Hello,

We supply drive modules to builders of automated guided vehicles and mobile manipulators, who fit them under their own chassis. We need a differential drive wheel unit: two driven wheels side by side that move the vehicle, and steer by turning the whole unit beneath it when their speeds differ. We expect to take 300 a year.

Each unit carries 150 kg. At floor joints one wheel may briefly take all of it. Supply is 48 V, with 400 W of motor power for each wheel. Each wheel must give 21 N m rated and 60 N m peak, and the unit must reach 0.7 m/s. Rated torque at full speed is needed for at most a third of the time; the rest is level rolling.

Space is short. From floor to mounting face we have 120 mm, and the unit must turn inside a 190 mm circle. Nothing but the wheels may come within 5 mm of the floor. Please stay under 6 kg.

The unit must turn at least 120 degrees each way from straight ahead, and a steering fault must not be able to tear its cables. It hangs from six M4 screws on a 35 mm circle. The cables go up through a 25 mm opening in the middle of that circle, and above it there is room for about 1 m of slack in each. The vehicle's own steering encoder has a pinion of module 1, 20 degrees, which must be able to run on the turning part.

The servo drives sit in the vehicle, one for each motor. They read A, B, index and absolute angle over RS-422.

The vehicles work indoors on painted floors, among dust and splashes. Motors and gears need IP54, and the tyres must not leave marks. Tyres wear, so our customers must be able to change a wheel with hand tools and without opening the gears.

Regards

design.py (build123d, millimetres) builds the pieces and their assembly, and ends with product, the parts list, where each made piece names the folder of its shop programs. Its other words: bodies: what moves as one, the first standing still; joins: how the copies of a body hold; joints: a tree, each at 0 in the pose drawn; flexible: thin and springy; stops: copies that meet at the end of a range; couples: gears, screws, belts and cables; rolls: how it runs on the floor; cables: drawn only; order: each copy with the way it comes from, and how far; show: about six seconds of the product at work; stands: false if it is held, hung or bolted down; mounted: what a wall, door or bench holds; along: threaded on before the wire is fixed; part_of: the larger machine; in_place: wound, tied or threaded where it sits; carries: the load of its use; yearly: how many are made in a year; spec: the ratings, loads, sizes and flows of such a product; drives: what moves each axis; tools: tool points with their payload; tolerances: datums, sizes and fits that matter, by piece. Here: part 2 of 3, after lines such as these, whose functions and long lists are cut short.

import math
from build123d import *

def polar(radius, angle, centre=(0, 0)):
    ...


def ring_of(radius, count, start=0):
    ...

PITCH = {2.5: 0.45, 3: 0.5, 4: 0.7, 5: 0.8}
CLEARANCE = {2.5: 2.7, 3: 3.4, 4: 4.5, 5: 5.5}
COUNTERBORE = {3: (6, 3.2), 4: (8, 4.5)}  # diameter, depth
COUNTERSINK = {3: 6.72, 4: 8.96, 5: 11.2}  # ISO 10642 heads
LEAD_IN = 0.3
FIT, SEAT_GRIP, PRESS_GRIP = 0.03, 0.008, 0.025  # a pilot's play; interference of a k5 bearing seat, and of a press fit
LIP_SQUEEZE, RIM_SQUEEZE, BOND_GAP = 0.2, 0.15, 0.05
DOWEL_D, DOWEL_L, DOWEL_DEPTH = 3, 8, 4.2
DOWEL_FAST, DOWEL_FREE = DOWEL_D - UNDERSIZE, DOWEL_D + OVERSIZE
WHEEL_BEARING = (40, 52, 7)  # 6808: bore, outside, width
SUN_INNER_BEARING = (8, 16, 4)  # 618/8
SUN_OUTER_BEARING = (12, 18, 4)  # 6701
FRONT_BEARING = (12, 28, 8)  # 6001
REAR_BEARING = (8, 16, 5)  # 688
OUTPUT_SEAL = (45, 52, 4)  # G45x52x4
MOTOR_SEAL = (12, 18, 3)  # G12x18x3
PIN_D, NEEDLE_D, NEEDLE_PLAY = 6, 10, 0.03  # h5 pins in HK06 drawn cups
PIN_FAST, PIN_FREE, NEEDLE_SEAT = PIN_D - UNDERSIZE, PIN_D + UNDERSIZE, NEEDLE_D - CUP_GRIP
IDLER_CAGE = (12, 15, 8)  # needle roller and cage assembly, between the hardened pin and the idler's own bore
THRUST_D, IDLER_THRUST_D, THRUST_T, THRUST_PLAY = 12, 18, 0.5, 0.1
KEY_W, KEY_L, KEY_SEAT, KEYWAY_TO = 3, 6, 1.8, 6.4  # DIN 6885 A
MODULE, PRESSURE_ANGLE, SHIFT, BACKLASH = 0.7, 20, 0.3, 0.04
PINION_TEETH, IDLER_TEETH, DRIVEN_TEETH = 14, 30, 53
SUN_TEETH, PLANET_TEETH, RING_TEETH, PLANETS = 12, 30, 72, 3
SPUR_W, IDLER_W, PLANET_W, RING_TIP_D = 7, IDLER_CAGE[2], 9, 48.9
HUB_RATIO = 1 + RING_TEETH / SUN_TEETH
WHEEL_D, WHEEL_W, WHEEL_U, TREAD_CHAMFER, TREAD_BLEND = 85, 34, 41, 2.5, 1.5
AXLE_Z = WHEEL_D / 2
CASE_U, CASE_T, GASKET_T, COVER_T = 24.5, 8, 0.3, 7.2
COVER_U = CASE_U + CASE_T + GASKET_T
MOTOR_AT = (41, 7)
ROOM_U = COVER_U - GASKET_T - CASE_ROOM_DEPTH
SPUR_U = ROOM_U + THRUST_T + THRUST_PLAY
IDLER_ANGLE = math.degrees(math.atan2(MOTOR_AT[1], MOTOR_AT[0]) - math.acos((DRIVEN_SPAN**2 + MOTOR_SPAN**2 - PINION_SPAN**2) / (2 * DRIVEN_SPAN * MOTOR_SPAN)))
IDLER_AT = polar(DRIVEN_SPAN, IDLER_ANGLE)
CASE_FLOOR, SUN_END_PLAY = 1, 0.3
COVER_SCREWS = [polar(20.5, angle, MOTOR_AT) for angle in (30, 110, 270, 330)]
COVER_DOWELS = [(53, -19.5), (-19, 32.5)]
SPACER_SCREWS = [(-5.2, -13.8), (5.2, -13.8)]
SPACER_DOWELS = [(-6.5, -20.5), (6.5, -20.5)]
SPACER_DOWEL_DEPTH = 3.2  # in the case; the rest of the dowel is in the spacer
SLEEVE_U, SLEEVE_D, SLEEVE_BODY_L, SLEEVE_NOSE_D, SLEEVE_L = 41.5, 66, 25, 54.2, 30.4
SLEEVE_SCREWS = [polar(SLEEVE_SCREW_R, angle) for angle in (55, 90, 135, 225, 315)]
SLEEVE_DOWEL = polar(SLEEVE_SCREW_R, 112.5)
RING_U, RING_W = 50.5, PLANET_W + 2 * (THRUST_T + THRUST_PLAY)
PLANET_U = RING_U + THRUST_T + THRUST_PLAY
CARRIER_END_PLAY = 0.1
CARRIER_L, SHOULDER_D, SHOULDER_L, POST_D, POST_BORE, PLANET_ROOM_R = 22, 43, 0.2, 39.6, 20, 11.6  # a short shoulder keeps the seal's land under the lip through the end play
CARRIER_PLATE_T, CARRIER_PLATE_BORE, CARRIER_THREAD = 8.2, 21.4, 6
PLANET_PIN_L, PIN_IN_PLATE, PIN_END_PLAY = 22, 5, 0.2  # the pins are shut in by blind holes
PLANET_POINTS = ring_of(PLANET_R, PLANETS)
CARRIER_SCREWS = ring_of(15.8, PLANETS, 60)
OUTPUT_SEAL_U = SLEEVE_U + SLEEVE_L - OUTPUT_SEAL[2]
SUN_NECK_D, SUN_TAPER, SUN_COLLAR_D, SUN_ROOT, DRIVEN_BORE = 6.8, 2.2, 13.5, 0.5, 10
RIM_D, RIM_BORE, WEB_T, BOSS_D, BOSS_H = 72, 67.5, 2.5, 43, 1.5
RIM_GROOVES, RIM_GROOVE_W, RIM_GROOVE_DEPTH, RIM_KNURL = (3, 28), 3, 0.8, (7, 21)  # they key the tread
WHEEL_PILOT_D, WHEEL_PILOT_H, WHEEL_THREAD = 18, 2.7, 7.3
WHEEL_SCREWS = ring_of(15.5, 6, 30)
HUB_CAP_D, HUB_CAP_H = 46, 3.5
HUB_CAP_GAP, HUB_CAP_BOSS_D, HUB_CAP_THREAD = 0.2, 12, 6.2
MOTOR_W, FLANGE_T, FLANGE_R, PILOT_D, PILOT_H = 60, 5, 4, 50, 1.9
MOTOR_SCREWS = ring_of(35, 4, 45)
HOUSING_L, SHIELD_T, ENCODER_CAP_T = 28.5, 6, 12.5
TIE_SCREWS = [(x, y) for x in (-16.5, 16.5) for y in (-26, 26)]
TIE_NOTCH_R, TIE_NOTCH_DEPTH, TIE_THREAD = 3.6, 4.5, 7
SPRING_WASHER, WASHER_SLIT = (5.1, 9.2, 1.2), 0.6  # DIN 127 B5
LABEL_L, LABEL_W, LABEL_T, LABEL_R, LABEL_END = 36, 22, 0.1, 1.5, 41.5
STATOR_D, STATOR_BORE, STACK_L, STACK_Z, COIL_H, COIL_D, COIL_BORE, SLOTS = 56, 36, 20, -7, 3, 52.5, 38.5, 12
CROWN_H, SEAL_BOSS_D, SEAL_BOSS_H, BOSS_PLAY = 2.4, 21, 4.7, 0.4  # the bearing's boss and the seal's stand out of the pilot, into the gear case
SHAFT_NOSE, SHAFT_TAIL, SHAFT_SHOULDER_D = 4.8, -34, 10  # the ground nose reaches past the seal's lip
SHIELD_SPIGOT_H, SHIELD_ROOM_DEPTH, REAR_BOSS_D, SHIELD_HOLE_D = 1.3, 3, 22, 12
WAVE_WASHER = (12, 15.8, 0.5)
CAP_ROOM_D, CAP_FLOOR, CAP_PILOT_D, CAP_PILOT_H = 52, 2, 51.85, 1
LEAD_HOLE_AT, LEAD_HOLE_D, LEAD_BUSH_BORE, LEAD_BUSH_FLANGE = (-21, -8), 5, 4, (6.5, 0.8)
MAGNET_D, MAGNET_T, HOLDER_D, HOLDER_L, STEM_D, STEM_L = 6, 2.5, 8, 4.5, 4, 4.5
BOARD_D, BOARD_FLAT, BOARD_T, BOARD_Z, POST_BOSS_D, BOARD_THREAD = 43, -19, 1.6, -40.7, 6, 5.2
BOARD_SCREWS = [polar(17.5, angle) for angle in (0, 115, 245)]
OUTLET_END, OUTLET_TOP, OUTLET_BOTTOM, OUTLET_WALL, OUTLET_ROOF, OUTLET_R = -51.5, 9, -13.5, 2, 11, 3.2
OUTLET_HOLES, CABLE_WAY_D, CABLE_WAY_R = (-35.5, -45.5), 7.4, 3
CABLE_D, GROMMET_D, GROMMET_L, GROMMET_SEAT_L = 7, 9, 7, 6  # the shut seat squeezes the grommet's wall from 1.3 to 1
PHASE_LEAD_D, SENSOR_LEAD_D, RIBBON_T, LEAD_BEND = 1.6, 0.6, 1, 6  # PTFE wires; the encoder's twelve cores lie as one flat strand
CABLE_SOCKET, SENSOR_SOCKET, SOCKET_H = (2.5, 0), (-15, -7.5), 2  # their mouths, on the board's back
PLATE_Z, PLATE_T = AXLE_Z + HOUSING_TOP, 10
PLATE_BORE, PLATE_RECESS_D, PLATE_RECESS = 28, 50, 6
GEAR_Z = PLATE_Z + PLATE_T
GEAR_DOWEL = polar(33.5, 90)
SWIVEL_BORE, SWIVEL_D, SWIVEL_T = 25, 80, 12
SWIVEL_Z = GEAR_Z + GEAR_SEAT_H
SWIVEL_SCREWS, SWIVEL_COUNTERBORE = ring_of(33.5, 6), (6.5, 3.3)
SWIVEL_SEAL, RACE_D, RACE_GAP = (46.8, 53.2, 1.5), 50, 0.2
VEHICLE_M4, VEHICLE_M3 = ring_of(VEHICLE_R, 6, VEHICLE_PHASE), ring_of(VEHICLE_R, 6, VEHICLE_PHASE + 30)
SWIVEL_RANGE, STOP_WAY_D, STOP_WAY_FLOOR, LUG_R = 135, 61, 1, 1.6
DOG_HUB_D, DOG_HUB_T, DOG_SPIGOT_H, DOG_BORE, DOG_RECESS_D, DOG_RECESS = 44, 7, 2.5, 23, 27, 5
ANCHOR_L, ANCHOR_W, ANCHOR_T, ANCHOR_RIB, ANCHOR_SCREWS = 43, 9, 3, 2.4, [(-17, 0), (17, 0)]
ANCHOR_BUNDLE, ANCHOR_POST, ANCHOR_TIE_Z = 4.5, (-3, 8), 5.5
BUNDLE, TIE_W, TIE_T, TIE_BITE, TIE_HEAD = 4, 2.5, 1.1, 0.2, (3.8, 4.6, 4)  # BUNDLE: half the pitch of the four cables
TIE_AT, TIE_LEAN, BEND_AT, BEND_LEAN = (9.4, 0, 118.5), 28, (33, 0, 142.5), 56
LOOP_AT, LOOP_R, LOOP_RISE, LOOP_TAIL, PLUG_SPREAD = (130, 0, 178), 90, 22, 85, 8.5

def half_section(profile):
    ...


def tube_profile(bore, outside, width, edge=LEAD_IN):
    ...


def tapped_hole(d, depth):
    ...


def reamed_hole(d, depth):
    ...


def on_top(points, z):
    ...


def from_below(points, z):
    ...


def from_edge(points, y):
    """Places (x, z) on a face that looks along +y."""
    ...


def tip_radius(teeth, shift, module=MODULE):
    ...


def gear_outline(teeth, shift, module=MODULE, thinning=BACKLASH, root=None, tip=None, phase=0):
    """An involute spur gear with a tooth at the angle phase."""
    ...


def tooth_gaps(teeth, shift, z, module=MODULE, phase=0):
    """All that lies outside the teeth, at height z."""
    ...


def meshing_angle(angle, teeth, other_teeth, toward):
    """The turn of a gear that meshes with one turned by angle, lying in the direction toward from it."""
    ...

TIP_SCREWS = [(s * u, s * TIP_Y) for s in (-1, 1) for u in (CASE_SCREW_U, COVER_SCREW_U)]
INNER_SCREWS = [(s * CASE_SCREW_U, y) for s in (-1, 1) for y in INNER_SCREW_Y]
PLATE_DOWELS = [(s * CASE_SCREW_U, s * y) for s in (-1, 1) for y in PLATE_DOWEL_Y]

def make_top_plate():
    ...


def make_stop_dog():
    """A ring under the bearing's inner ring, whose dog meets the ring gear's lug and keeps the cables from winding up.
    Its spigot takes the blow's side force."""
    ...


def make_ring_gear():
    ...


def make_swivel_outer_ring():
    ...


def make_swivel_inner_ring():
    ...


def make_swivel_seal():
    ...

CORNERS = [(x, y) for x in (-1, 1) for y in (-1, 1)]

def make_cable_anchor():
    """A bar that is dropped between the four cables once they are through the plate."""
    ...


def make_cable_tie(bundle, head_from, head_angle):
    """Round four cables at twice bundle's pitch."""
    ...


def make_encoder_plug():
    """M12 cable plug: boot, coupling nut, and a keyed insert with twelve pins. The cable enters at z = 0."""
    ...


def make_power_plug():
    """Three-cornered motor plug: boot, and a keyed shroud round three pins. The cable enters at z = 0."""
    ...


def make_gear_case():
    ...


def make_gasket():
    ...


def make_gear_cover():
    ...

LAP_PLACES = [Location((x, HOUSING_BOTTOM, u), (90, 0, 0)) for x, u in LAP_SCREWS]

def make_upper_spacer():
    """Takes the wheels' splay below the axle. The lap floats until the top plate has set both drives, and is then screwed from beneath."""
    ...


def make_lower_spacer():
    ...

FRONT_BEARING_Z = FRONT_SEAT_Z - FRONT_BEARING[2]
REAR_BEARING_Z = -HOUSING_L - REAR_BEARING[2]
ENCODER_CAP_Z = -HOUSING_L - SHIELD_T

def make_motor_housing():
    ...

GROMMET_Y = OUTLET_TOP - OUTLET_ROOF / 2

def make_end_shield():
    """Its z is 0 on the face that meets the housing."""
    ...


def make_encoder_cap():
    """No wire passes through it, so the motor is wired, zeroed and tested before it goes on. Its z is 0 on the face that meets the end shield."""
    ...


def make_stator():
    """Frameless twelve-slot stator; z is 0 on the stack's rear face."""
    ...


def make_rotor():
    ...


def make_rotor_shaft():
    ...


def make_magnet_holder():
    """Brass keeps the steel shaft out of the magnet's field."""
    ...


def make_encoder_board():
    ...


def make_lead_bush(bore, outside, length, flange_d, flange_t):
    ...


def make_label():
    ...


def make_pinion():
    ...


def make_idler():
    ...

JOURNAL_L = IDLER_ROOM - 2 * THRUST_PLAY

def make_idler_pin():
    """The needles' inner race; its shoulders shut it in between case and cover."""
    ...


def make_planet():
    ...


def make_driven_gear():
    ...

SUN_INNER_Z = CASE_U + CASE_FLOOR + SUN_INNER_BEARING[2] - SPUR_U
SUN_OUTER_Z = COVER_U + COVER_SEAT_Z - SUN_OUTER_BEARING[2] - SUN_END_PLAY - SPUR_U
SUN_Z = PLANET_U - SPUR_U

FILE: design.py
SUN_TAIL_Z, SUN_NECK_Z = SUN_INNER_Z - SUN_INNER_BEARING[2], SUN_OUTER_Z + SUN_OUTER_BEARING[2]
SUN_INNER_R, DRIVEN_SEAT_R, SUN_OUTER_R = (SUN_INNER_BEARING[0] + SEAT_GRIP) / 2, (DRIVEN_BORE + PRESS_GRIP) / 2, (SUN_OUTER_BEARING[0] + SEAT_GRIP) / 2
SUN_SHAFT_PROFILE = [
    (0, SUN_TAIL_Z), (SUN_INNER_R, SUN_TAIL_Z, LEAD_IN), (SUN_INNER_R, SUN_INNER_Z), (DRIVEN_SEAT_R, SUN_INNER_Z, LEAD_IN), (DRIVEN_SEAT_R, SPUR_W, SUN_ROOT),
    (SUN_COLLAR_D / 2, SPUR_W), (SUN_COLLAR_D / 2, SUN_OUTER_Z), (SUN_OUTER_R, SUN_OUTER_Z), (SUN_OUTER_R, SUN_NECK_Z, LEAD_IN), (SUN_NECK_D / 2, SUN_NECK_Z, 1),
    (SUN_NECK_D / 2, SUN_Z - SUN_TAPER), (tip_radius(SUN_TEETH, SHIFT), SUN_Z),
    (tip_radius(SUN_TEETH, SHIFT), SUN_Z + PLANET_W, LEAD_IN), (0, SUN_Z + PLANET_W)]
KEY_PLACE = Location((DRIVEN_BORE / 2 - KEY_SEAT, 0, SPUR_W / 2), (0, 90, 0))


def make_sun_shaft():
    with BuildPart() as shaft:
        revolve(half_section(SUN_SHAFT_PROFILE), Axis.Z)
        extrude(tooth_gaps(SUN_TEETH, SHIFT, SUN_Z - SUN_TAPER), PLANET_W + SUN_TAPER, dir=(0, 0, 1), mode=Mode.SUBTRACT)
        with Locations(KEY_PLACE):
            add(make_key(), mode=Mode.SUBTRACT)
    return shaft.part


def make_key():
    with BuildPart() as key:
        with BuildSketch():
            SlotOverall(KEY_L, KEY_W)
        extrude(amount=KEY_W)
    return key.part


# ================================================================ hub reducer
RING_Z = RING_U - SLEEVE_U
RING_ROOT_R = MODULE * (RING_TEETH / 2 + 1.25 - SHIFT)
RING_SLEEVE_PROFILE = [
    (WHEEL_BEARING[1] / 2, 0, LEAD_IN), (SLEEVE_D / 2, 0), (SLEEVE_D / 2, SLEEVE_BODY_L), (SLEEVE_NOSE_D / 2, SLEEVE_BODY_L), (SLEEVE_NOSE_D / 2, SLEEVE_L, LEAD_IN),
    (WHEEL_BEARING[1] / 2, SLEEVE_L, LEAD_IN), (WHEEL_BEARING[1] / 2, RING_Z + RING_W), (RING_TIP_D / 2, RING_Z + RING_W), (RING_TIP_D / 2, RING_Z), (WHEEL_BEARING[1] / 2, RING_Z)]


def ring_tooth_room():
    return gear_outline(RING_TEETH, -SHIFT, thinning=-BACKLASH, root=RING_TIP_D / 2, tip=RING_ROOT_R, phase=180 / RING_TEETH)


def make_ring_sleeve():
    """The fixed internal gear, with a wheel bearing's seat on each side of its teeth."""
    with BuildPart() as sleeve:
        revolve(half_section(RING_SLEEVE_PROFILE), Axis.Z)
        extrude(ring_tooth_room(), SLEEVE_L, dir=(0, 0, 1), mode=Mode.SUBTRACT)
        with Locations(SLEEVE_SCREWS):
            Hole(CLEARANCE[3] / 2)
        with Locations(from_below([SLEEVE_DOWEL], 0)):
            add(reamed_hole(DOWEL_FREE, DOWEL_DEPTH), mode=Mode.SUBTRACT)
    return sleeve.part


# The carrier's z is 0 on the ends of its three posts
CARRIER_SHOULDER_Z = RING_W + WHEEL_BEARING[2]
PIN_IN_CARRIER = PLANET_PIN_L - PIN_IN_PLATE - RING_W
WHEEL_SEAT_R = (WHEEL_BEARING[0] + SEAT_GRIP) / 2
CARRIER_PROFILE = [
    (0, RING_W), (POST_BORE / 2, RING_W), (POST_BORE / 2, 0), (POST_D / 2, 0, LEAD_IN), (POST_D / 2, RING_W - 0.5), (WHEEL_SEAT_R, RING_W),
    (WHEEL_SEAT_R, CARRIER_SHOULDER_Z), (SHOULDER_D / 2, CARRIER_SHOULDER_Z), (SHOULDER_D / 2, CARRIER_SHOULDER_Z + SHOULDER_L),
    (OUTPUT_SEAL[0] / 2, CARRIER_SHOULDER_Z + SHOULDER_L), (OUTPUT_SEAL[0] / 2, CARRIER_L, 0.5), ((WHEEL_PILOT_D - FIT) / 2, CARRIER_L),
    ((WHEEL_PILOT_D - FIT) / 2, CARRIER_L + WHEEL_PILOT_H, LEAD_IN), (0, CARRIER_L + WHEEL_PILOT_H)]


def make_carrier():
    with BuildPart() as carrier:
        revolve(half_section(CARRIER_PROFILE), Axis.Z)
        with BuildSketch(), Locations(PLANET_POINTS):
            Circle(PLANET_ROOM_R)
        extrude(amount=RING_W, mode=Mode.SUBTRACT)
        with Locations(from_below(PLANET_POINTS, RING_W)):
            add(reamed_hole(PIN_FAST, PIN_IN_CARRIER + PIN_END_PLAY), mode=Mode.SUBTRACT)
        with Locations(from_below(CARRIER_SCREWS, 0)):
            add(tapped_hole(3, CARRIER_THREAD), mode=Mode.SUBTRACT)
        with Locations(on_top(WHEEL_SCREWS, CARRIER_L)):
            add(tapped_hole(5, WHEEL_THREAD), mode=Mode.SUBTRACT)
        with Locations((0, 0, CARRIER_L + WHEEL_PILOT_H)):
            add(tapped_hole(3, HUB_CAP_THREAD), mode=Mode.SUBTRACT)
    return carrier.part


CARRIER_SEAT_Z = CARRIER_PLATE_T - WHEEL_BEARING[2] - CARRIER_END_PLAY
CARRIER_PLATE_PROFILE = [
    (CARRIER_PLATE_BORE / 2, 0), (SHOULDER_D / 2, 0, LEAD_IN), (SHOULDER_D / 2, CARRIER_SEAT_Z), (WHEEL_SEAT_R, CARRIER_SEAT_Z),
    (WHEEL_SEAT_R, CARRIER_PLATE_T, LEAD_IN), (CARRIER_PLATE_BORE / 2, CARRIER_PLATE_T)]


def make_carrier_plate():
    with BuildPart() as plate:
        revolve(half_section(CARRIER_PLATE_PROFILE), Axis.Z)
        with Locations(on_top(PLANET_POINTS, CARRIER_PLATE_T)):
            add(reamed_hole(PIN_FREE, PIN_IN_PLATE + PIN_END_PLAY), mode=Mode.SUBTRACT)
        with Locations(from_below(CARRIER_SCREWS, 0)):
            CounterBoreHole(CLEARANCE[3] / 2, COUNTERBORE[3][0] / 2, COUNTERBORE[3][1])
    return plate.part


# ================================================================ wheel
WHEEL_HUB_PROFILE = [
    (RIM_BORE / 2, 0, 0.5), (RIM_D / 2, 0), (RIM_D / 2, WHEEL_W), (BOSS_D / 2, WHEEL_W), (BOSS_D / 2, WHEEL_W + BOSS_H, LEAD_IN), (WHEEL_PILOT_D / 2, WHEEL_W + BOSS_H),
    (WHEEL_PILOT_D / 2, WHEEL_W - WEB_T, LEAD_IN), (RIM_BORE / 2, WHEEL_W - WEB_T, 1)]
TREAD_PROFILE = [(RIM_D / 2, 0), (WHEEL_D / 2, 0, TREAD_CHAMFER), (WHEEL_D / 2, WHEEL_W, TREAD_CHAMFER), (RIM_D / 2, WHEEL_W)]
HUB_CAP_SEAT_Z = WHEEL_PILOT_H - WEB_T
HUB_CAP_PROFILE = [
    (0, HUB_CAP_SEAT_Z), (HUB_CAP_BOSS_D / 2, HUB_CAP_SEAT_Z, LEAD_IN), (HUB_CAP_BOSS_D / 2, BOSS_H + HUB_CAP_GAP), (BOSS_D / 2 + HUB_CAP_GAP, BOSS_H + HUB_CAP_GAP),
    (BOSS_D / 2 + HUB_CAP_GAP, HUB_CAP_GAP), (HUB_CAP_D / 2, HUB_CAP_GAP), (HUB_CAP_D / 2, HUB_CAP_H, 0.4), (0, HUB_CAP_H)]


def rim_grooves():
    return [Pos(0, 0, z) * half_section(tube_profile(RIM_D - 2 * RIM_GROOVE_DEPTH, RIM_D, RIM_GROOVE_W, 0)) for z in RIM_GROOVES]


def make_wheel_hub():
    """The primed rim holds the tread by two grooves, and against turning by the knurl between them."""
    with BuildPart() as hub:
        revolve(half_section(WHEEL_HUB_PROFILE), Axis.Z)
        revolve(rim_grooves(), Axis.Z, mode=Mode.SUBTRACT)
        with Locations(on_top(WHEEL_SCREWS, WHEEL_W + BOSS_H)):
            CounterSinkHole(CLEARANCE[5] / 2, COUNTERSINK[5] / 2, counter_sink_angle=90)
    return hub.part


def make_tread():
    with BuildPart() as tread:
        revolve(half_section(TREAD_PROFILE), Axis.Z)
        fillet(tread.edges().filter_by(GeomType.CIRCLE).filter_by(lambda e: e.radius > RIM_D / 2 + 1), TREAD_BLEND)
        revolve(rim_grooves(), Axis.Z)
    return tread.part


def make_hub_cap():
    with BuildPart() as cap:
        revolve(half_section(HUB_CAP_PROFILE), Axis.Z)
        with Locations((0, 0, HUB_CAP_H)):
            CounterSinkHole(CLEARANCE[3] / 2, COUNTERSINK[3] / 2, counter_sink_angle=90)
    return cap.part


# ================================================================ standard parts
def shank_profile(d, length):
    return [(0, -length), (d / 2, -length, 0.12 * d)]


def make_cap_screw(d, length):
    """ISO 4762"""
    head, key = {3: (5.5, 2.5), 4: (7, 3), 5: (8.5, 4)}[d]
    with BuildPart() as screw:
        revolve(half_section([*shank_profile(d, length), (d / 2, 0), (head / 2, 0), (head / 2, d, d / 10), (0, d)]), Axis.Z)
        with BuildSketch(Plane.XY.offset(d)):
            RegularPolygon(key / 2, 6, major_radius=False)
        extrude(amount=-0.55 * d, mode=Mode.SUBTRACT)
    return screw.part


def make_countersunk_screw(d, length):
    """ISO 10642"""
    head, key = COUNTERSINK[d] / 2, {3: 2, 4: 2.5, 5: 3}[d]
    with BuildPart() as screw:
        revolve(half_section([*shank_profile(d, length), (d / 2, d / 2 - head), (head, 0), (0, 0)]), Axis.Z)
        with BuildSketch():
            RegularPolygon(key / 2, 6, major_radius=False)
        extrude(amount=-0.4 * d, mode=Mode.SUBTRACT)
    return screw.part


def make_pan_screw(d, length):
    """ISO 7045"""
    head, high = {2.5: (5, 2.1), 3: (5.6, 2.4)}[d]
    with BuildPart() as screw:
        revolve(half_section([*shank_profile(d, length), (d / 2, 0), (head / 2, 0), (head / 2, high), (0, high)]), Axis.Z)
        fillet(screw.edges().group_by(Axis.Z)[-1], high / 2)
        with BuildSketch(Plane.XY.offset(high)):
            Rectangle(d, d / 5)
            Rectangle(d / 5, d)
        extrude(amount=-0.6 * high, mode=Mode.SUBTRACT)
    return screw.part


def make_pin(d, length, edge=LEAD_IN):
    with BuildPart() as pin:
        revolve(half_section([(0, 0), (d / 2, 0, edge), (d / 2, length, edge), (0, length)]), Axis.Z)
    return pin.part


def make_ring(bore, outside, width, edge=0):
    """Washers, needle bearings and grommets."""
    with BuildPart() as ring:
        revolve(half_section(tube_profile(bore, outside, width, edge)), Axis.Z)
    return ring.part


def make_spring_washer():
    with BuildPart() as washer:
        add(make_ring(*SPRING_WASHER))
        Box(SPRING_WASHER[1], WASHER_SLIT, SPRING_WASHER[2], align=(Align.MIN, Align.CENTER, Align.MIN), mode=Mode.SUBTRACT)
    return washer.part


def make_inner_ring(bore, outside, width):
    r = (bore + 0.32 * (outside - bore)) / 2
    with BuildPart() as ring:
        revolve(half_section([(bore / 2, 0, LEAD_IN), (r, 0), (r, width), (bore / 2, width, LEAD_IN)]), Axis.Z)
    return ring.part


def make_outer_ring(bore, outside, width):
    """With its balls and shields, which stand back from the faces."""
    r, land = (bore + 0.32 * (outside - bore)) / 2 + 0.2, (outside - 0.32 * (outside - bore)) / 2
    with BuildPart() as ring:
        revolve(half_section([(r, 0.2), (land, 0.2), (land, 0), (outside / 2, 0, LEAD_IN), (outside / 2, width, LEAD_IN), (land, width), (land, width - 0.2), (r, width - 0.2)]), Axis.Z)
    return ring.part


def make_lip_seal(bore, outside, width):
    """Its open side, at z = 0, looks toward the grease."""
    r, lip, wall, rim = bore / 2, bore / 2 - LIP_SQUEEZE, outside / 2 - 1, outside / 2 + RIM_SQUEEZE
    with BuildPart() as seal:
        revolve(half_section([(lip, 0.6), (r + 0.7, 0.3), (r + 1.2, width - 1), (wall, width - 1), (wall, 0), (rim, 0, LEAD_IN), (rim, width), (r + 0.5, width), (lip, 1.1)]), Axis.Z)
    return seal.part


# ================================================================ places
SIDES = {"left": -1, "right": 1}
DRIVES = [Plane((0, 0, AXLE_Z), x_dir=(0, s, 0), z_dir=(s, 0, 0)).location for s in SIDES.values()]
MOTORS = [drive * Pos(*MOTOR_AT, CASE_U) for drive in DRIVES]
IDLER_TURN = meshing_angle(0, DRIVEN_TEETH, IDLER_TEETH, IDLER_ANGLE)
PINION_TURN = meshing_angle(IDLER_TURN, IDLER_TEETH, PINION_TEETH, math.degrees(math.atan2(MOTOR_AT[1] - IDLER_AT[1], MOTOR_AT[0] - IDLER_AT[0])))
PLANET_TURN = meshing_angle(0, SUN_TEETH, PLANET_TEETH, 0)
TIE_PLACE, BEND_PLACE = Location(TIE_AT, (0, TIE_LEAN, 0)), Location(BEND_AT, (0, BEND_LEAN, 0))
ANCHOR_Z = GEAR_Z - PLATE_RECESS
LOOP_PLACES = [Pos(LOOP_AT) * Pos(0, LOOP_R, LOOP_RISE * angle / 360) * Rot(0, 0, angle) * Location((0, -LOOP_R, 0), (0, 90, 0)) for angle in range(0, 361, 90)]
PLUG_PLACES = [LOOP_PLACES[-1] * Pos(x * PLUG_SPREAD, y * PLUG_SPREAD, LOOP_TAIL) for x, y in CORNERS]
POWER_LEADS, ENCODER_LEADS = (2, 1), (3, 0)  # which cable of the bundle, left and right
CENTRE = [(0, 0)]
FLIP = Rot(180, 0, 0)


def each(frames, points, z, turn=Location()):
    return [frame * Pos(x, y, z) * turn for frame in frames for x, y in points]


if __name__ == "__main__":
    dowel, thrust_washer = make_pin(DOWEL_D, DOWEL_L), make_ring(PIN_D + 0.1, THRUST_D, THRUST_T)
    swivel_seal, idler_washer = make_swivel_seal(), make_ring(IDLER_CAGE[0] + 0.1, IDLER_THRUST_D, THRUST_T)
    plate_screw, cover_screw = make_cap_screw(4, 12), make_cap_screw(3, 10)
    wheel_inner, wheel_outer = make_inner_ring(*WHEEL_BEARING), make_outer_ring(*WHEEL_BEARING)
    wheel_bearings = [drive * Pos(0, 0, u) for drive in DRIVES for u in (RING_U - WHEEL_BEARING[2], RING_U + RING_W)]
    grommet = make_ring(CABLE_D - 2 * RIM_SQUEEZE, GROMMET_D + 2 * RIM_SQUEEZE, GROMMET_L, LEAD_IN)
    lead_bush = make_lead_bush(LEAD_BUSH_BORE, LEAD_HOLE_D, SHIELD_T + CAP_PILOT_H - SHIELD_ROOM_DEPTH, *LEAD_BUSH_FLANGE)
    world = [Location()]

    def placed(piece, places):
        return [place * piece for place in places]

    assembly = Compound(children=[
        Pos(0, 0, SWIVEL_Z) * make_swivel_inner_ring(),  # Swivel inner ring-1
        Pos(0, 0, SWIVEL_Z) * make_swivel_outer_ring(),  # Swivel outer ring-1
        Pos(0, 0, SWIVEL_Z + LEAD_IN) * swivel_seal,  # Swivel seal-1
        Pos(0, 0, SWIVEL_Z + SWIVEL_T - SWIVEL_SEAL[2]) * swivel_seal,  # Swivel seal-2
        Pos(0, 0, SWIVEL_Z) * make_stop_dog(),  # Stop dog-1
        *placed(cover_screw, each(world, VEHICLE_M3, SWIVEL_Z - DOG_HUB_T + COUNTERBORE[3][1], FLIP)),  # Dog screw
        *placed(make_cap_screw(3, 20), each(world, SWIVEL_SCREWS, SWIVEL_Z + SWIVEL_T - SWIVEL_COUNTERBORE[1])),  # Swivel screw
        Pos(0, 0, GEAR_Z) * make_ring_gear(),  # Ring gear-1
        Pos(*GEAR_DOWEL, GEAR_Z - DOWEL_L / 2) * dowel,  # Ring gear dowel-1
        Pos(0, 0, PLATE_Z) * make_top_plate(),  # Top plate-1
        *placed(plate_screw, each(world, TIP_SCREWS + INNER_SCREWS, GEAR_Z - COUNTERBORE[4][1])),  # Plate screw
        *placed(dowel, each(world, PLATE_DOWELS, PLATE_Z - DOWEL_L / 2)),  # Plate dowel
        Pos(0, 0, ANCHOR_Z) * make_cable_anchor(),  # Cable anchor-1
        *placed(make_countersunk_screw(3, 8), each(world, ANCHOR_SCREWS, ANCHOR_Z + ANCHOR_T)),  # Anchor screw
        Pos(0, 0, ANCHOR_Z + ANCHOR_TIE_Z) * make_cable_tie(ANCHOR_BUNDLE, (0, -ANCHOR_BUNDLE), 270),  # Anchor tie-1
        TIE_PLACE * make_cable_tie(BUNDLE, (-BUNDLE, -BUNDLE), 225),  # Cable tie-1
        *placed(make_power_plug(), [PLUG_PLACES[k] for k in POWER_LEADS]),  # Power plug
        *placed(make_encoder_plug(), [PLUG_PLACES[k] for k in ENCODER_LEADS]),  # Encoder plug
        DRIVES[0] * make_upper_spacer(),  # Upper spacer-1
        DRIVES[1] * make_lower_spacer(),  # Lower spacer-1
        *placed(make_cap_screw(4, 10), [DRIVES[1] * place * Pos(0, 0, -COUNTERBORE[4][1]) for place in LAP_PLACES]),  # Lap screw
        *placed(make_countersunk_screw(4, 12), each(DRIVES, SPACER_SCREWS, ROOM_U)),  # Spacer screw
        *placed(dowel, each(DRIVES, SPACER_DOWELS, CASE_U + SPACER_DOWEL_DEPTH - 0.2 - DOWEL_L)),  # Spacer dowel
        *placed(make_gear_case(), each(DRIVES, CENTRE, CASE_U)),  # Gear case
        *placed(make_gasket(), each(DRIVES, CENTRE, CASE_U + CASE_T)),  # Gasket
        *placed(make_gear_cover(), each(DRIVES, CENTRE, COVER_U)),  # Gear cover
        *placed(dowel, each(DRIVES, COVER_DOWELS, COVER_U - DOWEL_L / 2)),  # Cover dowel
        *placed(cover_screw, each(DRIVES, COVER_SCREWS, COVER_U + COVER_T - COUNTERBORE[3][1])),  # Cover screw
        *placed(make_motor_housing(), MOTORS),  # Motor housing
        *placed(make_spring_washer(), each(MOTORS, MOTOR_SCREWS, -FLANGE_T, FLIP)),  # Spring washer
        *placed(make_cap_screw(5, 14), each(MOTORS, MOTOR_SCREWS, -FLANGE_T - SPRING_WASHER[2], FLIP)),  # Motor screw
        *placed(make_end_shield(), each(MOTORS, CENTRE, -HOUSING_L)),  # End shield
        *placed(lead_bush, each(MOTORS, [LEAD_HOLE_AT], -HOUSING_L - SHIELD_ROOM_DEPTH)),  # Lead bush
        *placed(make_encoder_cap(), each(MOTORS, CENTRE, ENCODER_CAP_Z)),  # Encoder cap
        *placed(make_pan_screw(3, 20), each(MOTORS, TIE_SCREWS, ENCODER_CAP_Z - ENCODER_CAP_T + TIE_NOTCH_DEPTH, FLIP)),  # Tie screw
        *placed(grommet, [motor * place for motor in MOTORS for place in from_edge([(x, ENCODER_CAP_Z) for x in OUTLET_HOLES], GROMMET_Y - GROMMET_L / 2)]),  # Grommet
        *placed(make_label(), [motor * from_edge([(0, LABEL_L / 2 - LABEL_END)], MOTOR_W / 2)[0] for motor in MOTORS]),  # Motor label
        *placed(make_stator(), each(MOTORS, CENTRE, STACK_Z - STACK_L)),  # Stator
        *placed(make_rotor(), each(MOTORS, CENTRE, STACK_Z - STACK_L)),  # Rotor
        *placed(make_rotor_shaft(), MOTORS),  # Rotor shaft
        *placed(make_lip_seal(*MOTOR_SEAL), each(MOTORS, CENTRE, SEAL_BOSS_H, FLIP)),  # Motor seal
        *placed(make_inner_ring(*FRONT_BEARING), each(MOTORS, CENTRE, FRONT_BEARING_Z)),  # Front bearing inner
        *placed(make_outer_ring(*FRONT_BEARING), each(MOTORS, CENTRE, FRONT_BEARING_Z)),  # Front bearing outer
        *placed(make_inner_ring(*REAR_BEARING), each(MOTORS, CENTRE, REAR_BEARING_Z)),  # Rear bearing inner
        *placed(make_outer_ring(*REAR_BEARING), each(MOTORS, CENTRE, REAR_BEARING_Z)),  # Rear bearing outer
        *placed(make_ring(*WAVE_WASHER), each(MOTORS, CENTRE, REAR_BEARING_Z, FLIP)),  # Wave washer
        *placed(make_magnet_holder(), each(MOTORS, CENTRE, SHAFT_TAIL)),  # Magnet holder
        *placed(make_pin(MAGNET_D, MAGNET_T, 0.2), each(MOTORS, CENTRE, SHAFT_TAIL - HOLDER_L)),  # Encoder magnet
        *placed(make_encoder_board(), each(MOTORS, CENTRE, BOARD_Z - BOARD_T)),  # Encoder board
        *placed(make_pan_screw(2.5, 6), each(MOTORS, BOARD_SCREWS, BOARD_Z - BOARD_T, FLIP)),  # Board screw
        *placed(make_pinion(), each(MOTORS, CENTRE, SHAFT_NOSE, Rot(0, 0, PINION_TURN))),  # Pinion
        *placed(make_idler(), each(DRIVES, [IDLER_AT], SPUR_U, Rot(0, 0, IDLER_TURN))),  # Idler
        *placed(make_ring(IDLER_CAGE[0] + NEEDLE_PLAY, *IDLER_CAGE[1:], LEAD_IN), each(DRIVES, [IDLER_AT], SPUR_U)),  # Idler needle bearing
        *placed(make_idler_pin(), each(DRIVES, [IDLER_AT], ROOM_U)),  # Idler pin
        *placed(idler_washer, [drive * Pos(*IDLER_AT, u) for drive in DRIVES for u in (ROOM_U, ROOM_U + JOURNAL_L + THRUST_PLAY - THRUST_T)]),  # Idler washer
        *placed(make_driven_gear(), each(DRIVES, CENTRE, SPUR_U)),  # Driven gear
        *placed(make_key(), each(DRIVES, CENTRE, SPUR_U, KEY_PLACE)),  # Key
        *placed(make_sun_shaft(), each(DRIVES, CENTRE, SPUR_U)),  # Sun shaft
        *placed(make_inner_ring(*SUN_INNER_BEARING), each(DRIVES, CENTRE, CASE_U + CASE_FLOOR)),  # Case bearing inner
        *placed(make_outer_ring(*SUN_INNER_BEARING), each(DRIVES, CENTRE, CASE_U + CASE_FLOOR)),  # Case bearing outer
        *placed(make_inner_ring(*SUN_OUTER_BEARING), each(DRIVES, CENTRE, SPUR_U + SUN_OUTER_Z)),  # Cover bearing inner
        *placed(make_outer_ring(*SUN_OUTER_BEARING), each(DRIVES, CENTRE, SPUR_U + SUN_OUTER_Z)),  # Cover bearing outer
        *placed(make_ring_sleeve(), each(DRIVES, CENTRE, SLEEVE_U)),  # Ring sleeve
        *placed(make_cap_screw(3, 40), each(DRIVES, SLEEVE_SCREWS, SLEEVE_U + SLEEVE_BODY_L)),  # Sleeve screw
        *placed(dowel, each(DRIVES, [SLEEVE_DOWEL], SLEEVE_U - DOWEL_L / 2)),  # Sleeve dowel
        *placed(make_planet(), each(DRIVES, PLANET_POINTS, PLANET_U, Rot(0, 0, PLANET_TURN))),  # Planet
        *placed(make_ring(PIN_D + NEEDLE_PLAY, NEEDLE_D, PLANET_W, LEAD_IN), each(DRIVES, PLANET_POINTS, PLANET_U)),  # Planet needle bearing
        *placed(make_pin(PIN_D, PLANET_PIN_L), each(DRIVES, PLANET_POINTS, RING_U - PIN_IN_PLATE)),  # Planet pin
        *placed(thrust_washer, [drive * place for drive in DRIVES for u in (RING_U, RING_U + RING_W - THRUST_T) for place in on_top(PLANET_POINTS, u)]),  # Planet washer
        *placed(make_carrier(), each(DRIVES, CENTRE, RING_U)),  # Carrier
        *placed(make_carrier_plate(), each(DRIVES, CENTRE, RING_U - CARRIER_PLATE_T)),  # Carrier plate
        *placed(cover_screw, each(DRIVES, CARRIER_SCREWS, RING_U - CARRIER_PLATE_T + COUNTERBORE[3][1], FLIP)),  # Carrier screw
        *placed(wheel_inner, wheel_bearings),  # Wheel bearing inner
        *placed(wheel_outer, wheel_bearings),  # Wheel bearing outer
        *placed(make_lip_seal(*OUTPUT_SEAL), each(DRIVES, CENTRE, OUTPUT_SEAL_U)),  # Output seal
        *placed(make_wheel_hub(), each(DRIVES, CENTRE, WHEEL_U)),  # Wheel hub
        *placed(make_tread(), each(DRIVES, CENTRE, WHEEL_U)),  # Tread
        *placed(make_countersunk_screw(5, 10), each(DRIVES, WHEEL_SCREWS, WHEEL_U + WHEEL_W + BOSS_H)),  # Wheel screw
        *placed(make_hub_cap(), each(DRIVES, CENTRE, WHEEL_U + WHEEL_W)),  # Hub cap
        *placed(make_countersunk_screw(3, 8), each(DRIVES, CENTRE, WHEEL_U + WHEEL_W + HUB_CAP_H)),  # Hub cap screw
    ])


# ================================================================ product
ALUMINIUM, GEAR_STEEL, ALLOY_STEEL = "aluminium 6061-T6", "case-hardening steel 16MnCr5", "alloy steel 42CrMo4"
BLACK, BLACKENED = "black anodised", "blackened steel"
UP, DOWN = [0, 0, 1], [0, 0, -1]
RATED_NM, PEAK_NM, WHEEL_RPM, PAYLOAD_KG = 21, 60, 170, 150  # 0.85 and 2.4 N m, 4500 rpm, through 26.5:1 at 94%
SWIVEL_LIMITS = [-SWIVEL_RANGE, SWIVEL_RANGE]


def made(name, material, finish):
    return {name: {"folder": name.lower().replace(" ", "_"), "material": material, "finish": finish}}


def screws(kind, *names):
    return {name: {"bought": kind, "finish": BLACKENED} for name in names}


def bearing(name, kind, grams=None):
    rings = {f"{name} {ring}": {"bought": kind, "material": "bearing steel 100Cr6", "finish": "steel"} for ring in ("inner", "outer")}
    for ring, share in zip(rings.values(), (0.35, 0.65)):
        ring.update({"grams": round(grams * share, 1)} if grams else {})
    return rings


def spot(place, *point):
    return [round(v, 3) for v in (place * Pos(*point)).position]


def heading(place, *way):
    return [round(b - a, 3) for a, b in zip(spot(place, 0, 0, 0), spot(place, *way))]

def drive_lists(n, side):
    """Bodies, joins, joints, couples, steps and cables of drive n (0 left, 1 right)."""
    drive, motor, s = DRIVES[n], MOTORS[n], SIDES[side]
    outside, inside = [s, 0, 0], [-s, 0, 0]
    one = lambda name: f"{name}-{n + 1}"
    several = lambda name, count: [f"{name}-{n * count + k + 1}" for k in range(count)]
    rings = lambda name: [one(f"{name} inner"), one(f"{name} outer")]
    put = lambda copies, way, travel=40: {"put": copies if isinstance(copies, list) else [copies], "from": way, "travel": travel}
    planets, needles, pins, washers = several("Planet", PLANETS), several("Planet needle bearing", PLANETS), several("Planet pin", PLANETS), several("Planet washer", 2 * PLANETS)
    inner_rings, outer_rings, idler_washers = several("Wheel bearing inner", 2), several("Wheel bearing outer", 2), several("Idler washer", 2)
    wheel, sun, idler, rotor = (f"{side} {name}" for name in ("wheel", "sun", "idler", "rotor"))
    spacer = ("Upper spacer-1", "Lower spacer-1")[n]
    planet_names = [f"{side} planet {k + 1}" for k in range(PLANETS)]

    bodies = {
        wheel: [*map(one, ("Carrier", "Carrier plate", "Wheel hub", "Tread", "Hub cap", "Hub cap screw")), *pins, *washers, *inner_rings,
                *several("Carrier screw", PLANETS), *several("Wheel screw", len(WHEEL_SCREWS))],
        sun: [*map(one, ("Sun shaft", "Driven gear", "Key", "Case bearing inner", "Cover bearing inner"))],
        idler: [one("Idler"), one("Idler needle bearing")],
        rotor: [*map(one, ("Rotor shaft", "Rotor", "Pinion", "Front bearing inner", "Rear bearing inner", "Magnet holder", "Encoder magnet"))],
        **{name: [planet, needle] for name, planet, needle in zip(planet_names, planets, needles)}}
    fixed = [
        *map(one, ("Gear case", "Gasket", "Gear cover", "Motor housing", "End shield", "Encoder cap", "Motor label", "Stator", "Motor seal", "Front bearing outer",
                   "Rear bearing outer", "Wave washer", "Encoder board", "Idler pin", "Case bearing outer", "Cover bearing outer", "Ring sleeve", "Sleeve dowel",
                   "Output seal", "Lead bush")),
        *[copy for name, count in (("Spacer screw", 2), ("Spacer dowel", 2), ("Cover dowel", 2), ("Cover screw", 4), ("Spring washer", 4), ("Motor screw", 4), ("Tie screw", 4),
                                   ("Grommet", 2), ("Board screw", 3), ("Sleeve screw", 5), ("Plate screw", 4), ("Plate dowel", 2)) for copy in several(name, count)],
        spacer, *idler_washers, *outer_rings]

    pressed = [(one(a), one(b)) for a, b in (
        ("Stator", "Motor housing"), ("Motor seal", "Motor housing"), ("Rotor", "Rotor shaft"), ("Pinion", "Rotor shaft"),
        ("Front bearing inner", "Rotor shaft"), ("Rear bearing inner", "Rotor shaft"), ("Idler pin", "Gear case"),
        ("Driven gear", "Sun shaft"), ("Case bearing inner", "Sun shaft"), ("Cover bearing inner", "Sun shaft"), ("Output seal", "Ring sleeve"),
        ("Sleeve dowel", "Gear cover"), ("Lead bush", "End shield"))]
    pressed += [*zip(needles, planets), (inner_rings[0], one("Carrier plate")), (inner_rings[1], one("Carrier")), *[(pin, one("Carrier")) for pin in pins],
                *[(pin, one("Gear case")) for pin in several("Cover dowel", 2) + several("Plate dowel", 2)], *[(pin, spacer) for pin in several("Spacer dowel", 2)]]
    glued = [(one(a), one(b)) for a, b in (("Encoder magnet", "Magnet holder"), ("Magnet holder", "Rotor shaft"), ("Motor label", "Motor housing"))]
    joins = [*[[a, b, "press"] for a, b in pressed], *[[a, b, "glue"] for a, b in glued], [one("Tread"), one("Wheel hub"), "overmould"],
             *[[grommet, one("Encoder cap"), "clamp"] for grommet in several("Grommet", 2)]]

    hinge = lambda name, on, point, u: {"name": name, "type": "hinge", "on": on, "moves": name, "at": spot(drive, *point, u), "axis": [1, 0, 0]}
    joints = [hinge(wheel, "module", (0, 0), RING_U + RING_W / 2), hinge(sun, "module", (0, 0), SPUR_U + SPUR_W / 2),
              hinge(idler, "module", IDLER_AT, SPUR_U + IDLER_W / 2), hinge(rotor, "module", MOTOR_AT, CASE_U + STACK_Z - STACK_L / 2),
              *[hinge(name, wheel, point, RING_U + RING_W / 2) for name, point in zip(planet_names, PLANET_POINTS)]]
    couples = [*[{"follows": name, "drive": wheel, "ratio": -RING_TEETH / PLANET_TEETH, "between": [planet, one("Ring sleeve")], "planet": True} for name, planet in zip(planet_names, planets)],
               {"follows": sun, "drive": wheel, "ratio": HUB_RATIO, "between": [one("Sun shaft"), planets[0]], "planet": True},
               {"follows": idler, "drive": sun, "ratio": -DRIVEN_TEETH / IDLER_TEETH, "between": [one("Idler"), one("Driven gear")]},
               {"follows": rotor, "drive": idler, "ratio": -IDLER_TEETH / PINION_TEETH, "between": [one("Pinion"), one("Idler")]}]
    drives = [{"joint": wheel, "by": [one("Stator"), one("Rotor")], "rated": RATED_NM, "peak": PEAK_NM, "speed": 6 * WHEEL_RPM}]

    motor_steps = [
        {"group": f"{side} rotor set", "steps": [
            {"put": [one("Rotor shaft")]}, put(one("Rotor"), outside), put(rings("Front bearing"), outside), put(one("Pinion"), outside),
            put(rings("Rear bearing"), inside), put(one("Magnet holder"), inside), put(one("Encoder magnet"), inside)]},
        {"group": f"{side} shield set", "steps": [{"put": [one("End shield")]}, put(one("Lead bush"), outside, 10)]},
        {"group": f"{side} motor", "steps": [
            {"put": [one("Motor housing")]}, put(one("Stator"), inside), put(f"@{side} rotor set", inside, 60), put(one("Motor seal"), outside), put(one("Wave washer"), inside),
            put(f"@{side} shield set", inside), put(one("Encoder board"), inside), put(several("Board screw", 3), inside), put(several("Grommet", 2), inside),
            put(one("Encoder cap"), inside), put(several("Tie screw", 4), inside), put(one("Motor label"), UP, 10)]}]
    gear_sets = [
        {"group": f"{side} spacer set", "steps": [{"put": [spacer]}, put(several("Spacer dowel", 2), outside, 10)]},
        {"group": f"{side} sun set", "steps": [
            {"put": [one("Sun shaft")]}, put(one("Key"), heading(drive, 1, 0, 0), 10), put(one("Driven gear"), inside), put(rings("Case bearing"), inside), put(rings("Cover bearing"), outside)]},
        {"group": f"{side} idler set", "steps": [{"put": [one("Idler")]}, put(one("Idler needle bearing"), outside)]},
        *[{"group": f"{name} set", "steps": [{"put": [planet]}, put(needle, outside)]} for name, planet, needle in zip(planet_names, planets, needles)],
        {"group": f"{side} carrier plate set", "steps": [{"put": [one("Carrier plate")]}, put([inner_rings[0], outer_rings[0]], outside)]},
        {"group": f"{side} reducer", "steps": [
            {"put": [one("Carrier")]}, put([inner_rings[1], outer_rings[1]], inside), put(pins, inside), put(washers[PLANETS:], inside),
            *[put(f"@{name} set", inside) for name in planet_names], put(washers[:PLANETS], inside), put(one("Ring sleeve"), inside),
            put(f"@{side} carrier plate set", inside), put(several("Carrier screw", PLANETS), inside), put(one("Output seal"), outside)]}]
    drive_steps = [*motor_steps, *gear_sets, {"group": f"{side} drive", "steps": [
        {"put": [one("Gear case")]}, put(one("Idler pin"), outside), put(f"@{side} motor", inside), put(several("Spring washer", 4), inside, 60), put(several("Motor screw", 4), inside, 60),
        put(f"@{side} spacer set", inside, 60), put(several("Spacer screw", 2), outside),
        put(idler_washers[0], outside), put(f"@{side} sun set", outside), put(f"@{side} idler set", outside), put(idler_washers[1], outside),
        put(several("Cover dowel", 2), outside), put(one("Gasket"), outside), put(one("Gear cover"), outside), put(several("Cover screw", 4), outside),
        put(one("Sleeve dowel"), outside), put(f"@{side} reducer", outside), put(several("Sleeve screw", 5), outside, 50)]}]
    wheel_steps = [
        {"group": f"{side} wheel set", "steps": [{"put": [one("Wheel hub")]}, put(one("Tread"), outside)]},
        put(f"@{side} wheel set", outside), put(several("Wheel screw", len(WHEEL_SCREWS)), outside), put(one("Hub cap"), outside), put(one("Hub cap screw"), outside)]

    cables, jacket_end = [], GROMMET_Y - GROMMET_L / 2 - 1
    for x, lead in zip(OUTLET_HOLES, (POWER_LEADS[n], ENCODER_LEADS[n])):
        cx, cy = CORNERS[lead]
        along = lambda place: [spot(place, cx * BUNDLE, cy * BUNDLE, 0), heading(place, 0, 0, 1)]
        start, top = spot(motor, x, OUTLET_TOP, ENCODER_CAP_Z), [cx * ANCHOR_BUNDLE, cy * ANCHOR_BUNDLE, ANCHOR_Z + ANCHOR_POST[0]]
        middle = [(a + b) / 2 for a, b in zip(start, top)]
        lean = 2 * math.atan2(top[0] - start[0], top[2] - start[2])
        # The anchor's tie and the plug are the only fastenings; between them the points only show how the loose cable lies
        cables.append({"d": CABLE_D, "finish": "black rubber", "through": [
            ["module", spot(motor, x, jacket_end, ENCODER_CAP_Z), UP], ["module", start, UP], ["module", middle, [math.sin(lean), 0, math.cos(lean)]],
            ["module", top, UP], ["module", [*top[:2], ANCHOR_Z + ANCHOR_POST[1]], UP], ["module", *along(TIE_PLACE)],
            *[["vehicle", *along(place)] for place in (BEND_PLACE, *LOOP_PLACES)],
            ["vehicle", spot(PLUG_PLACES[lead], 0, 0, 0), heading(PLUG_PLACES[lead], 0, 0, 1)]]})
    way = lambda *steps: [["module", spot(motor, *point), heading(motor, *along)] for point, along in steps]
    (power_x, encoder_x), (hole_x, hole_y), coil_z = OUTLET_HOLES, LEAD_HOLE_AT, STACK_Z - STACK_L - COIL_H
    socket_z = BOARD_Z - BOARD_T - SOCKET_H / 2
    for a, b in ring_of(PHASE_LEAD_D / math.sqrt(3) + 0.05, 3, 180):
        cables.append({"d": PHASE_LEAD_D, "finish": "red plastic", "through": way(
            ((power_x + a, jacket_end + 1, ENCODER_CAP_Z + b), (0, -1, 0)), ((power_x + LEAD_BEND, hole_y + a, ENCODER_CAP_Z - LEAD_BEND + b), (1, 0, 0)),
            ((hole_x - b, hole_y + a, ENCODER_CAP_Z - CAP_PILOT_H), (0, 0, 1)), ((hole_x - b, hole_y + a, coil_z), (0, 0, 1)))})
    for angle, pin in ((90, 1), (-30, -1)):
        x, y = polar((LEAD_BUSH_BORE - SENSOR_LEAD_D) / 2 - 0.2, angle, LEAD_HOLE_AT)
        cables.append({"d": SENSOR_LEAD_D, "finish": "white plastic", "through": way(
            ((x, y, coil_z), (0, 0, -1)), ((x, y, BOARD_Z), (0, 0, -1)), ((SENSOR_SOCKET[0], SENSOR_SOCKET[1] + pin * SENSOR_LEAD_D, socket_z), (1, 0, 0)))})
    cables.append({"d": RIBBON_T, "finish": "grey plastic", "through": way(
        ((encoder_x, jacket_end + 1, ENCODER_CAP_Z), (0, -1, 0)), ((power_x, hole_y, socket_z), (1, 0, 0)), ((power_x + LEAD_BEND, hole_y, socket_z), (1, 0, 0)),
        ((BOARD_FLAT, CABLE_SOCKET[1], socket_z), (1, 0, 0)), ((*CABLE_SOCKET, socket_z), (1, 0, 0)))})
    return dict(bodies=bodies, fixed=fixed, joins=joins, joints=joints, couples=couples, drives=drives, drive_steps=drive_steps, wheel_steps=wheel_steps, cables=cables)


LEFT, RIGHT = (drive_lists(n, side) for n, side in enumerate(SIDES))
both = lambda key: LEFT[key] + RIGHT[key]
numbered = lambda name, first, last: [f"{name}-{k}" for k in range(first, last + 1)]
SWIVEL_BEARING = {"bought": "crossed roller bearing XRU2512 UU, 25 x 80 x 12", "material": "bearing steel 100Cr6", "finish": "steel"}
PLUGS = numbered("Power plug", 1, 2) + numbered("Encoder plug", 1, 2)
DOG_SCREWS = numbered("Dog screw", 1, len(VEHICLE_M3))
MOTOR_KIT = "frameless servo motor 56 x 20, 48 V 400 W, 0.85 Nm, 4500 rpm, class F winding with PT1000 sensor"

product = {
    "name": "AGV differential drive wheel unit",
    "yearly": 300,
    "pieces": {
        **made("Top plate", ALUMINIUM, BLACK), **made("Ring gear", "steel C45", "zinc steel"), **made("Cable anchor", "PA12", "black plastic"),
        **made("Upper spacer", ALUMINIUM, BLACK), **made("Lower spacer", ALUMINIUM, BLACK), **made("Stop dog", "steel C45", BLACKENED),
        **made("Gear case", ALUMINIUM, BLACK), **made("Gear cover", ALUMINIUM, BLACK),
        **made("Gasket", "card", "#b9b9b4 plastic"),
        **made("Motor housing", ALUMINIUM, BLACK), **made("End shield", ALUMINIUM, BLACK), **made("Encoder cap", ALUMINIUM, BLACK),
        **made("Rotor shaft", ALLOY_STEEL, "steel"), **made("Magnet holder", "brass C360", "brass"), **made("Encoder board", "FR4", "green plastic"),
        **made("Pinion", GEAR_STEEL, "steel"), **made("Idler", GEAR_STEEL, "steel"), **made("Idler pin", GEAR_STEEL, "steel"), **made("Driven gear", GEAR_STEEL, "steel"),
        **made("Sun shaft", GEAR_STEEL, "steel"), **made("Planet", GEAR_STEEL, "steel"),
        **made("Ring sleeve", ALLOY_STEEL, BLACKENED),  # heat-treated bar, the teeth not nitrided
        **made("Carrier", ALLOY_STEEL, "steel"), **made("Carrier plate", ALLOY_STEEL, "steel"),
        **made("Wheel hub", ALLOY_STEEL, BLACKENED), **made("Hub cap", ALUMINIUM, BLACK),
        **made("Tread", "TPU", "#ad5514 plastic"),  # polyurethane of 95 Shore A, as a rule cast in such lots; here it is injected
        "Swivel inner ring": {**SWIVEL_BEARING, "threads": [{"male": False, "d": d, "pitch": PITCH[d], "from": [x, y, 0], "to": [x, y, SWIVEL_T]}
                                                            for d, points in ((4, VEHICLE_M4), (3, VEHICLE_M3)) for x, y in points]},
        "Swivel outer ring": SWIVEL_BEARING,
        "Swivel seal": {**SWIVEL_BEARING, "material": "rubber NBR", "finish": "black rubber"},
        "Stator": {"bought": MOTOR_KIT, "material": "electrical steel M270-35A", "finish": "copper", "grams": 215},
        "Rotor": {"bought": MOTOR_KIT, "material": "steel", "finish": "steel", "grams": 120},
        "Encoder magnet": {"bought": "diametrically magnetised disc magnet 6 x 2.5, N35SH", "material": "NdFeB", "finish": "chrome", "grams": 0.5},
        **bearing("Front bearing", "ball bearing 6001-ZZ C3, 12 x 28 x 8", 22), **bearing("Rear bearing", "BEARING 688"),
        **bearing("Case bearing", "ball bearing 618/8, 8 x 16 x 4", 3.1), **bearing("Cover bearing", "ball bearing 6701, 12 x 18 x 4", 3.1),
        **bearing("Wheel bearing", "ball bearing 6808-2RS, 40 x 52 x 7", 33),
        "Idler needle bearing": {"bought": "needle bearing K 12 x 15 x 8, roller and cage assembly", "material": "bearing steel 100Cr6", "finish": "steel", "grams": 2.2},
        "Planet needle bearing": {"bought": "needle bearing HK0609, 6 x 10 x 9", "material": "bearing steel 100Cr6", "finish": "steel", "grams": 2.5},
        "Planet pin": {"bought": "hardened and ground pin 6 h5 x 22", "material": "bearing steel 100Cr6", "finish": "steel"},
        "Idler washer": {"bought": "hardened thrust washer 12 x 18 x 0.5", "material": "spring steel", "finish": "steel"},
        "Planet washer": {"bought": "hardened thrust washer 6 x 12 x 0.5", "material": "spring steel", "finish": "steel"},
        "Key": {"bought": "parallel key DIN 6885 A 3 x 3 x 6", "material": "steel C45", "finish": "steel"},
        "Wave washer": {"bought": "bearing preload wave washer 12 x 15.8, 1.2 free height", "material": "spring steel", "finish": "steel", "flexible": True},  # flat, as high as fitted
        "Spring washer": {"bought": "spring lock washer DIN 127 B5", "material": "spring steel", "finish": BLACKENED},
        "Motor seal": {"bought": "shaft seal G 12 x 18 x 3", "material": "rubber NBR", "finish": "black rubber"},
        "Output seal": {"bought": "shaft seal G 45 x 52 x 4", "material": "rubber NBR", "finish": "black rubber"},
        "Grommet": {"bought": "cable gland sealing insert 6.7 x 9.3 x 7", "material": "rubber NBR", "finish": "black rubber"},
        "Lead bush": {"bought": "cable grommet 4 x 5", "material": "rubber NBR", "finish": "black rubber"},
        "Motor label": {"bought": "self-adhesive rating label 36 x 22", "material": "PET", "finish": "white plastic"},
        **{name: {"bought": "cable tie 2.5 x 100", "material": "PA6", "finish": "#e4e2d6 plastic"} for name in ("Anchor tie", "Cable tie")},
        "Power plug": {"bought": "keyed three-pole motor plug MT60, 500 V 35 A, 60 A peak", "material": "PA6", "finish": "black plastic", "grams": 7},
        "Encoder plug": {"bought": "M12 A-coded 12-pin plug", "material": "PA6", "finish": "black plastic", "grams": 24},
        **{name: {"bought": f"ISO2338 {DOWEL_D}x{DOWEL_L}"} for name in ("Ring gear dowel", "Plate dowel", "Spacer dowel", "Cover dowel", "Sleeve dowel")},
        # Cap screws are class 12.9, countersunk ones 10.9. The motor screws have spring washers; all others go in with medium thread lock
        **screws("ISO4762 M3x10", "Cover screw", "Carrier screw", "Dog screw"), **screws("ISO4762 M3x20", "Swivel screw"), **screws("ISO4762 M3x40", "Sleeve screw"),
        **screws("ISO4762 M4x10", "Lap screw"), **screws("ISO4762 M4x12", "Plate screw"), **screws("ISO4762 M5x14", "Motor screw"),
        **screws("ISO10642 M3x8", "Anchor screw", "Hub cap screw"), **screws("ISO10642 M4x12", "Spacer screw"),
        **screws("ISO10642 M5x10", "Wheel screw"), **screws("ISO7045 M3x20", "Tie screw"), **screws("ISO7045 M2.5x6", "Board screw")},
    "bodies": {
        "vehicle": ["Swivel inner ring-1", "Stop dog-1", *DOG_SCREWS, *PLUGS],
        "module": ["Swivel outer ring-1", "Swivel seal-1", "Swivel seal-2", "Ring gear-1", "Ring gear dowel-1", "Top plate-1", "Cable anchor-1", "Anchor tie-1", "Cable tie-1",
                   *numbered("Lap screw", 1, 4), *numbered("Swivel screw", 1, 6), *numbered("Anchor screw", 1, 2), *both("fixed")],
        **LEFT["bodies"], **RIGHT["bodies"]},
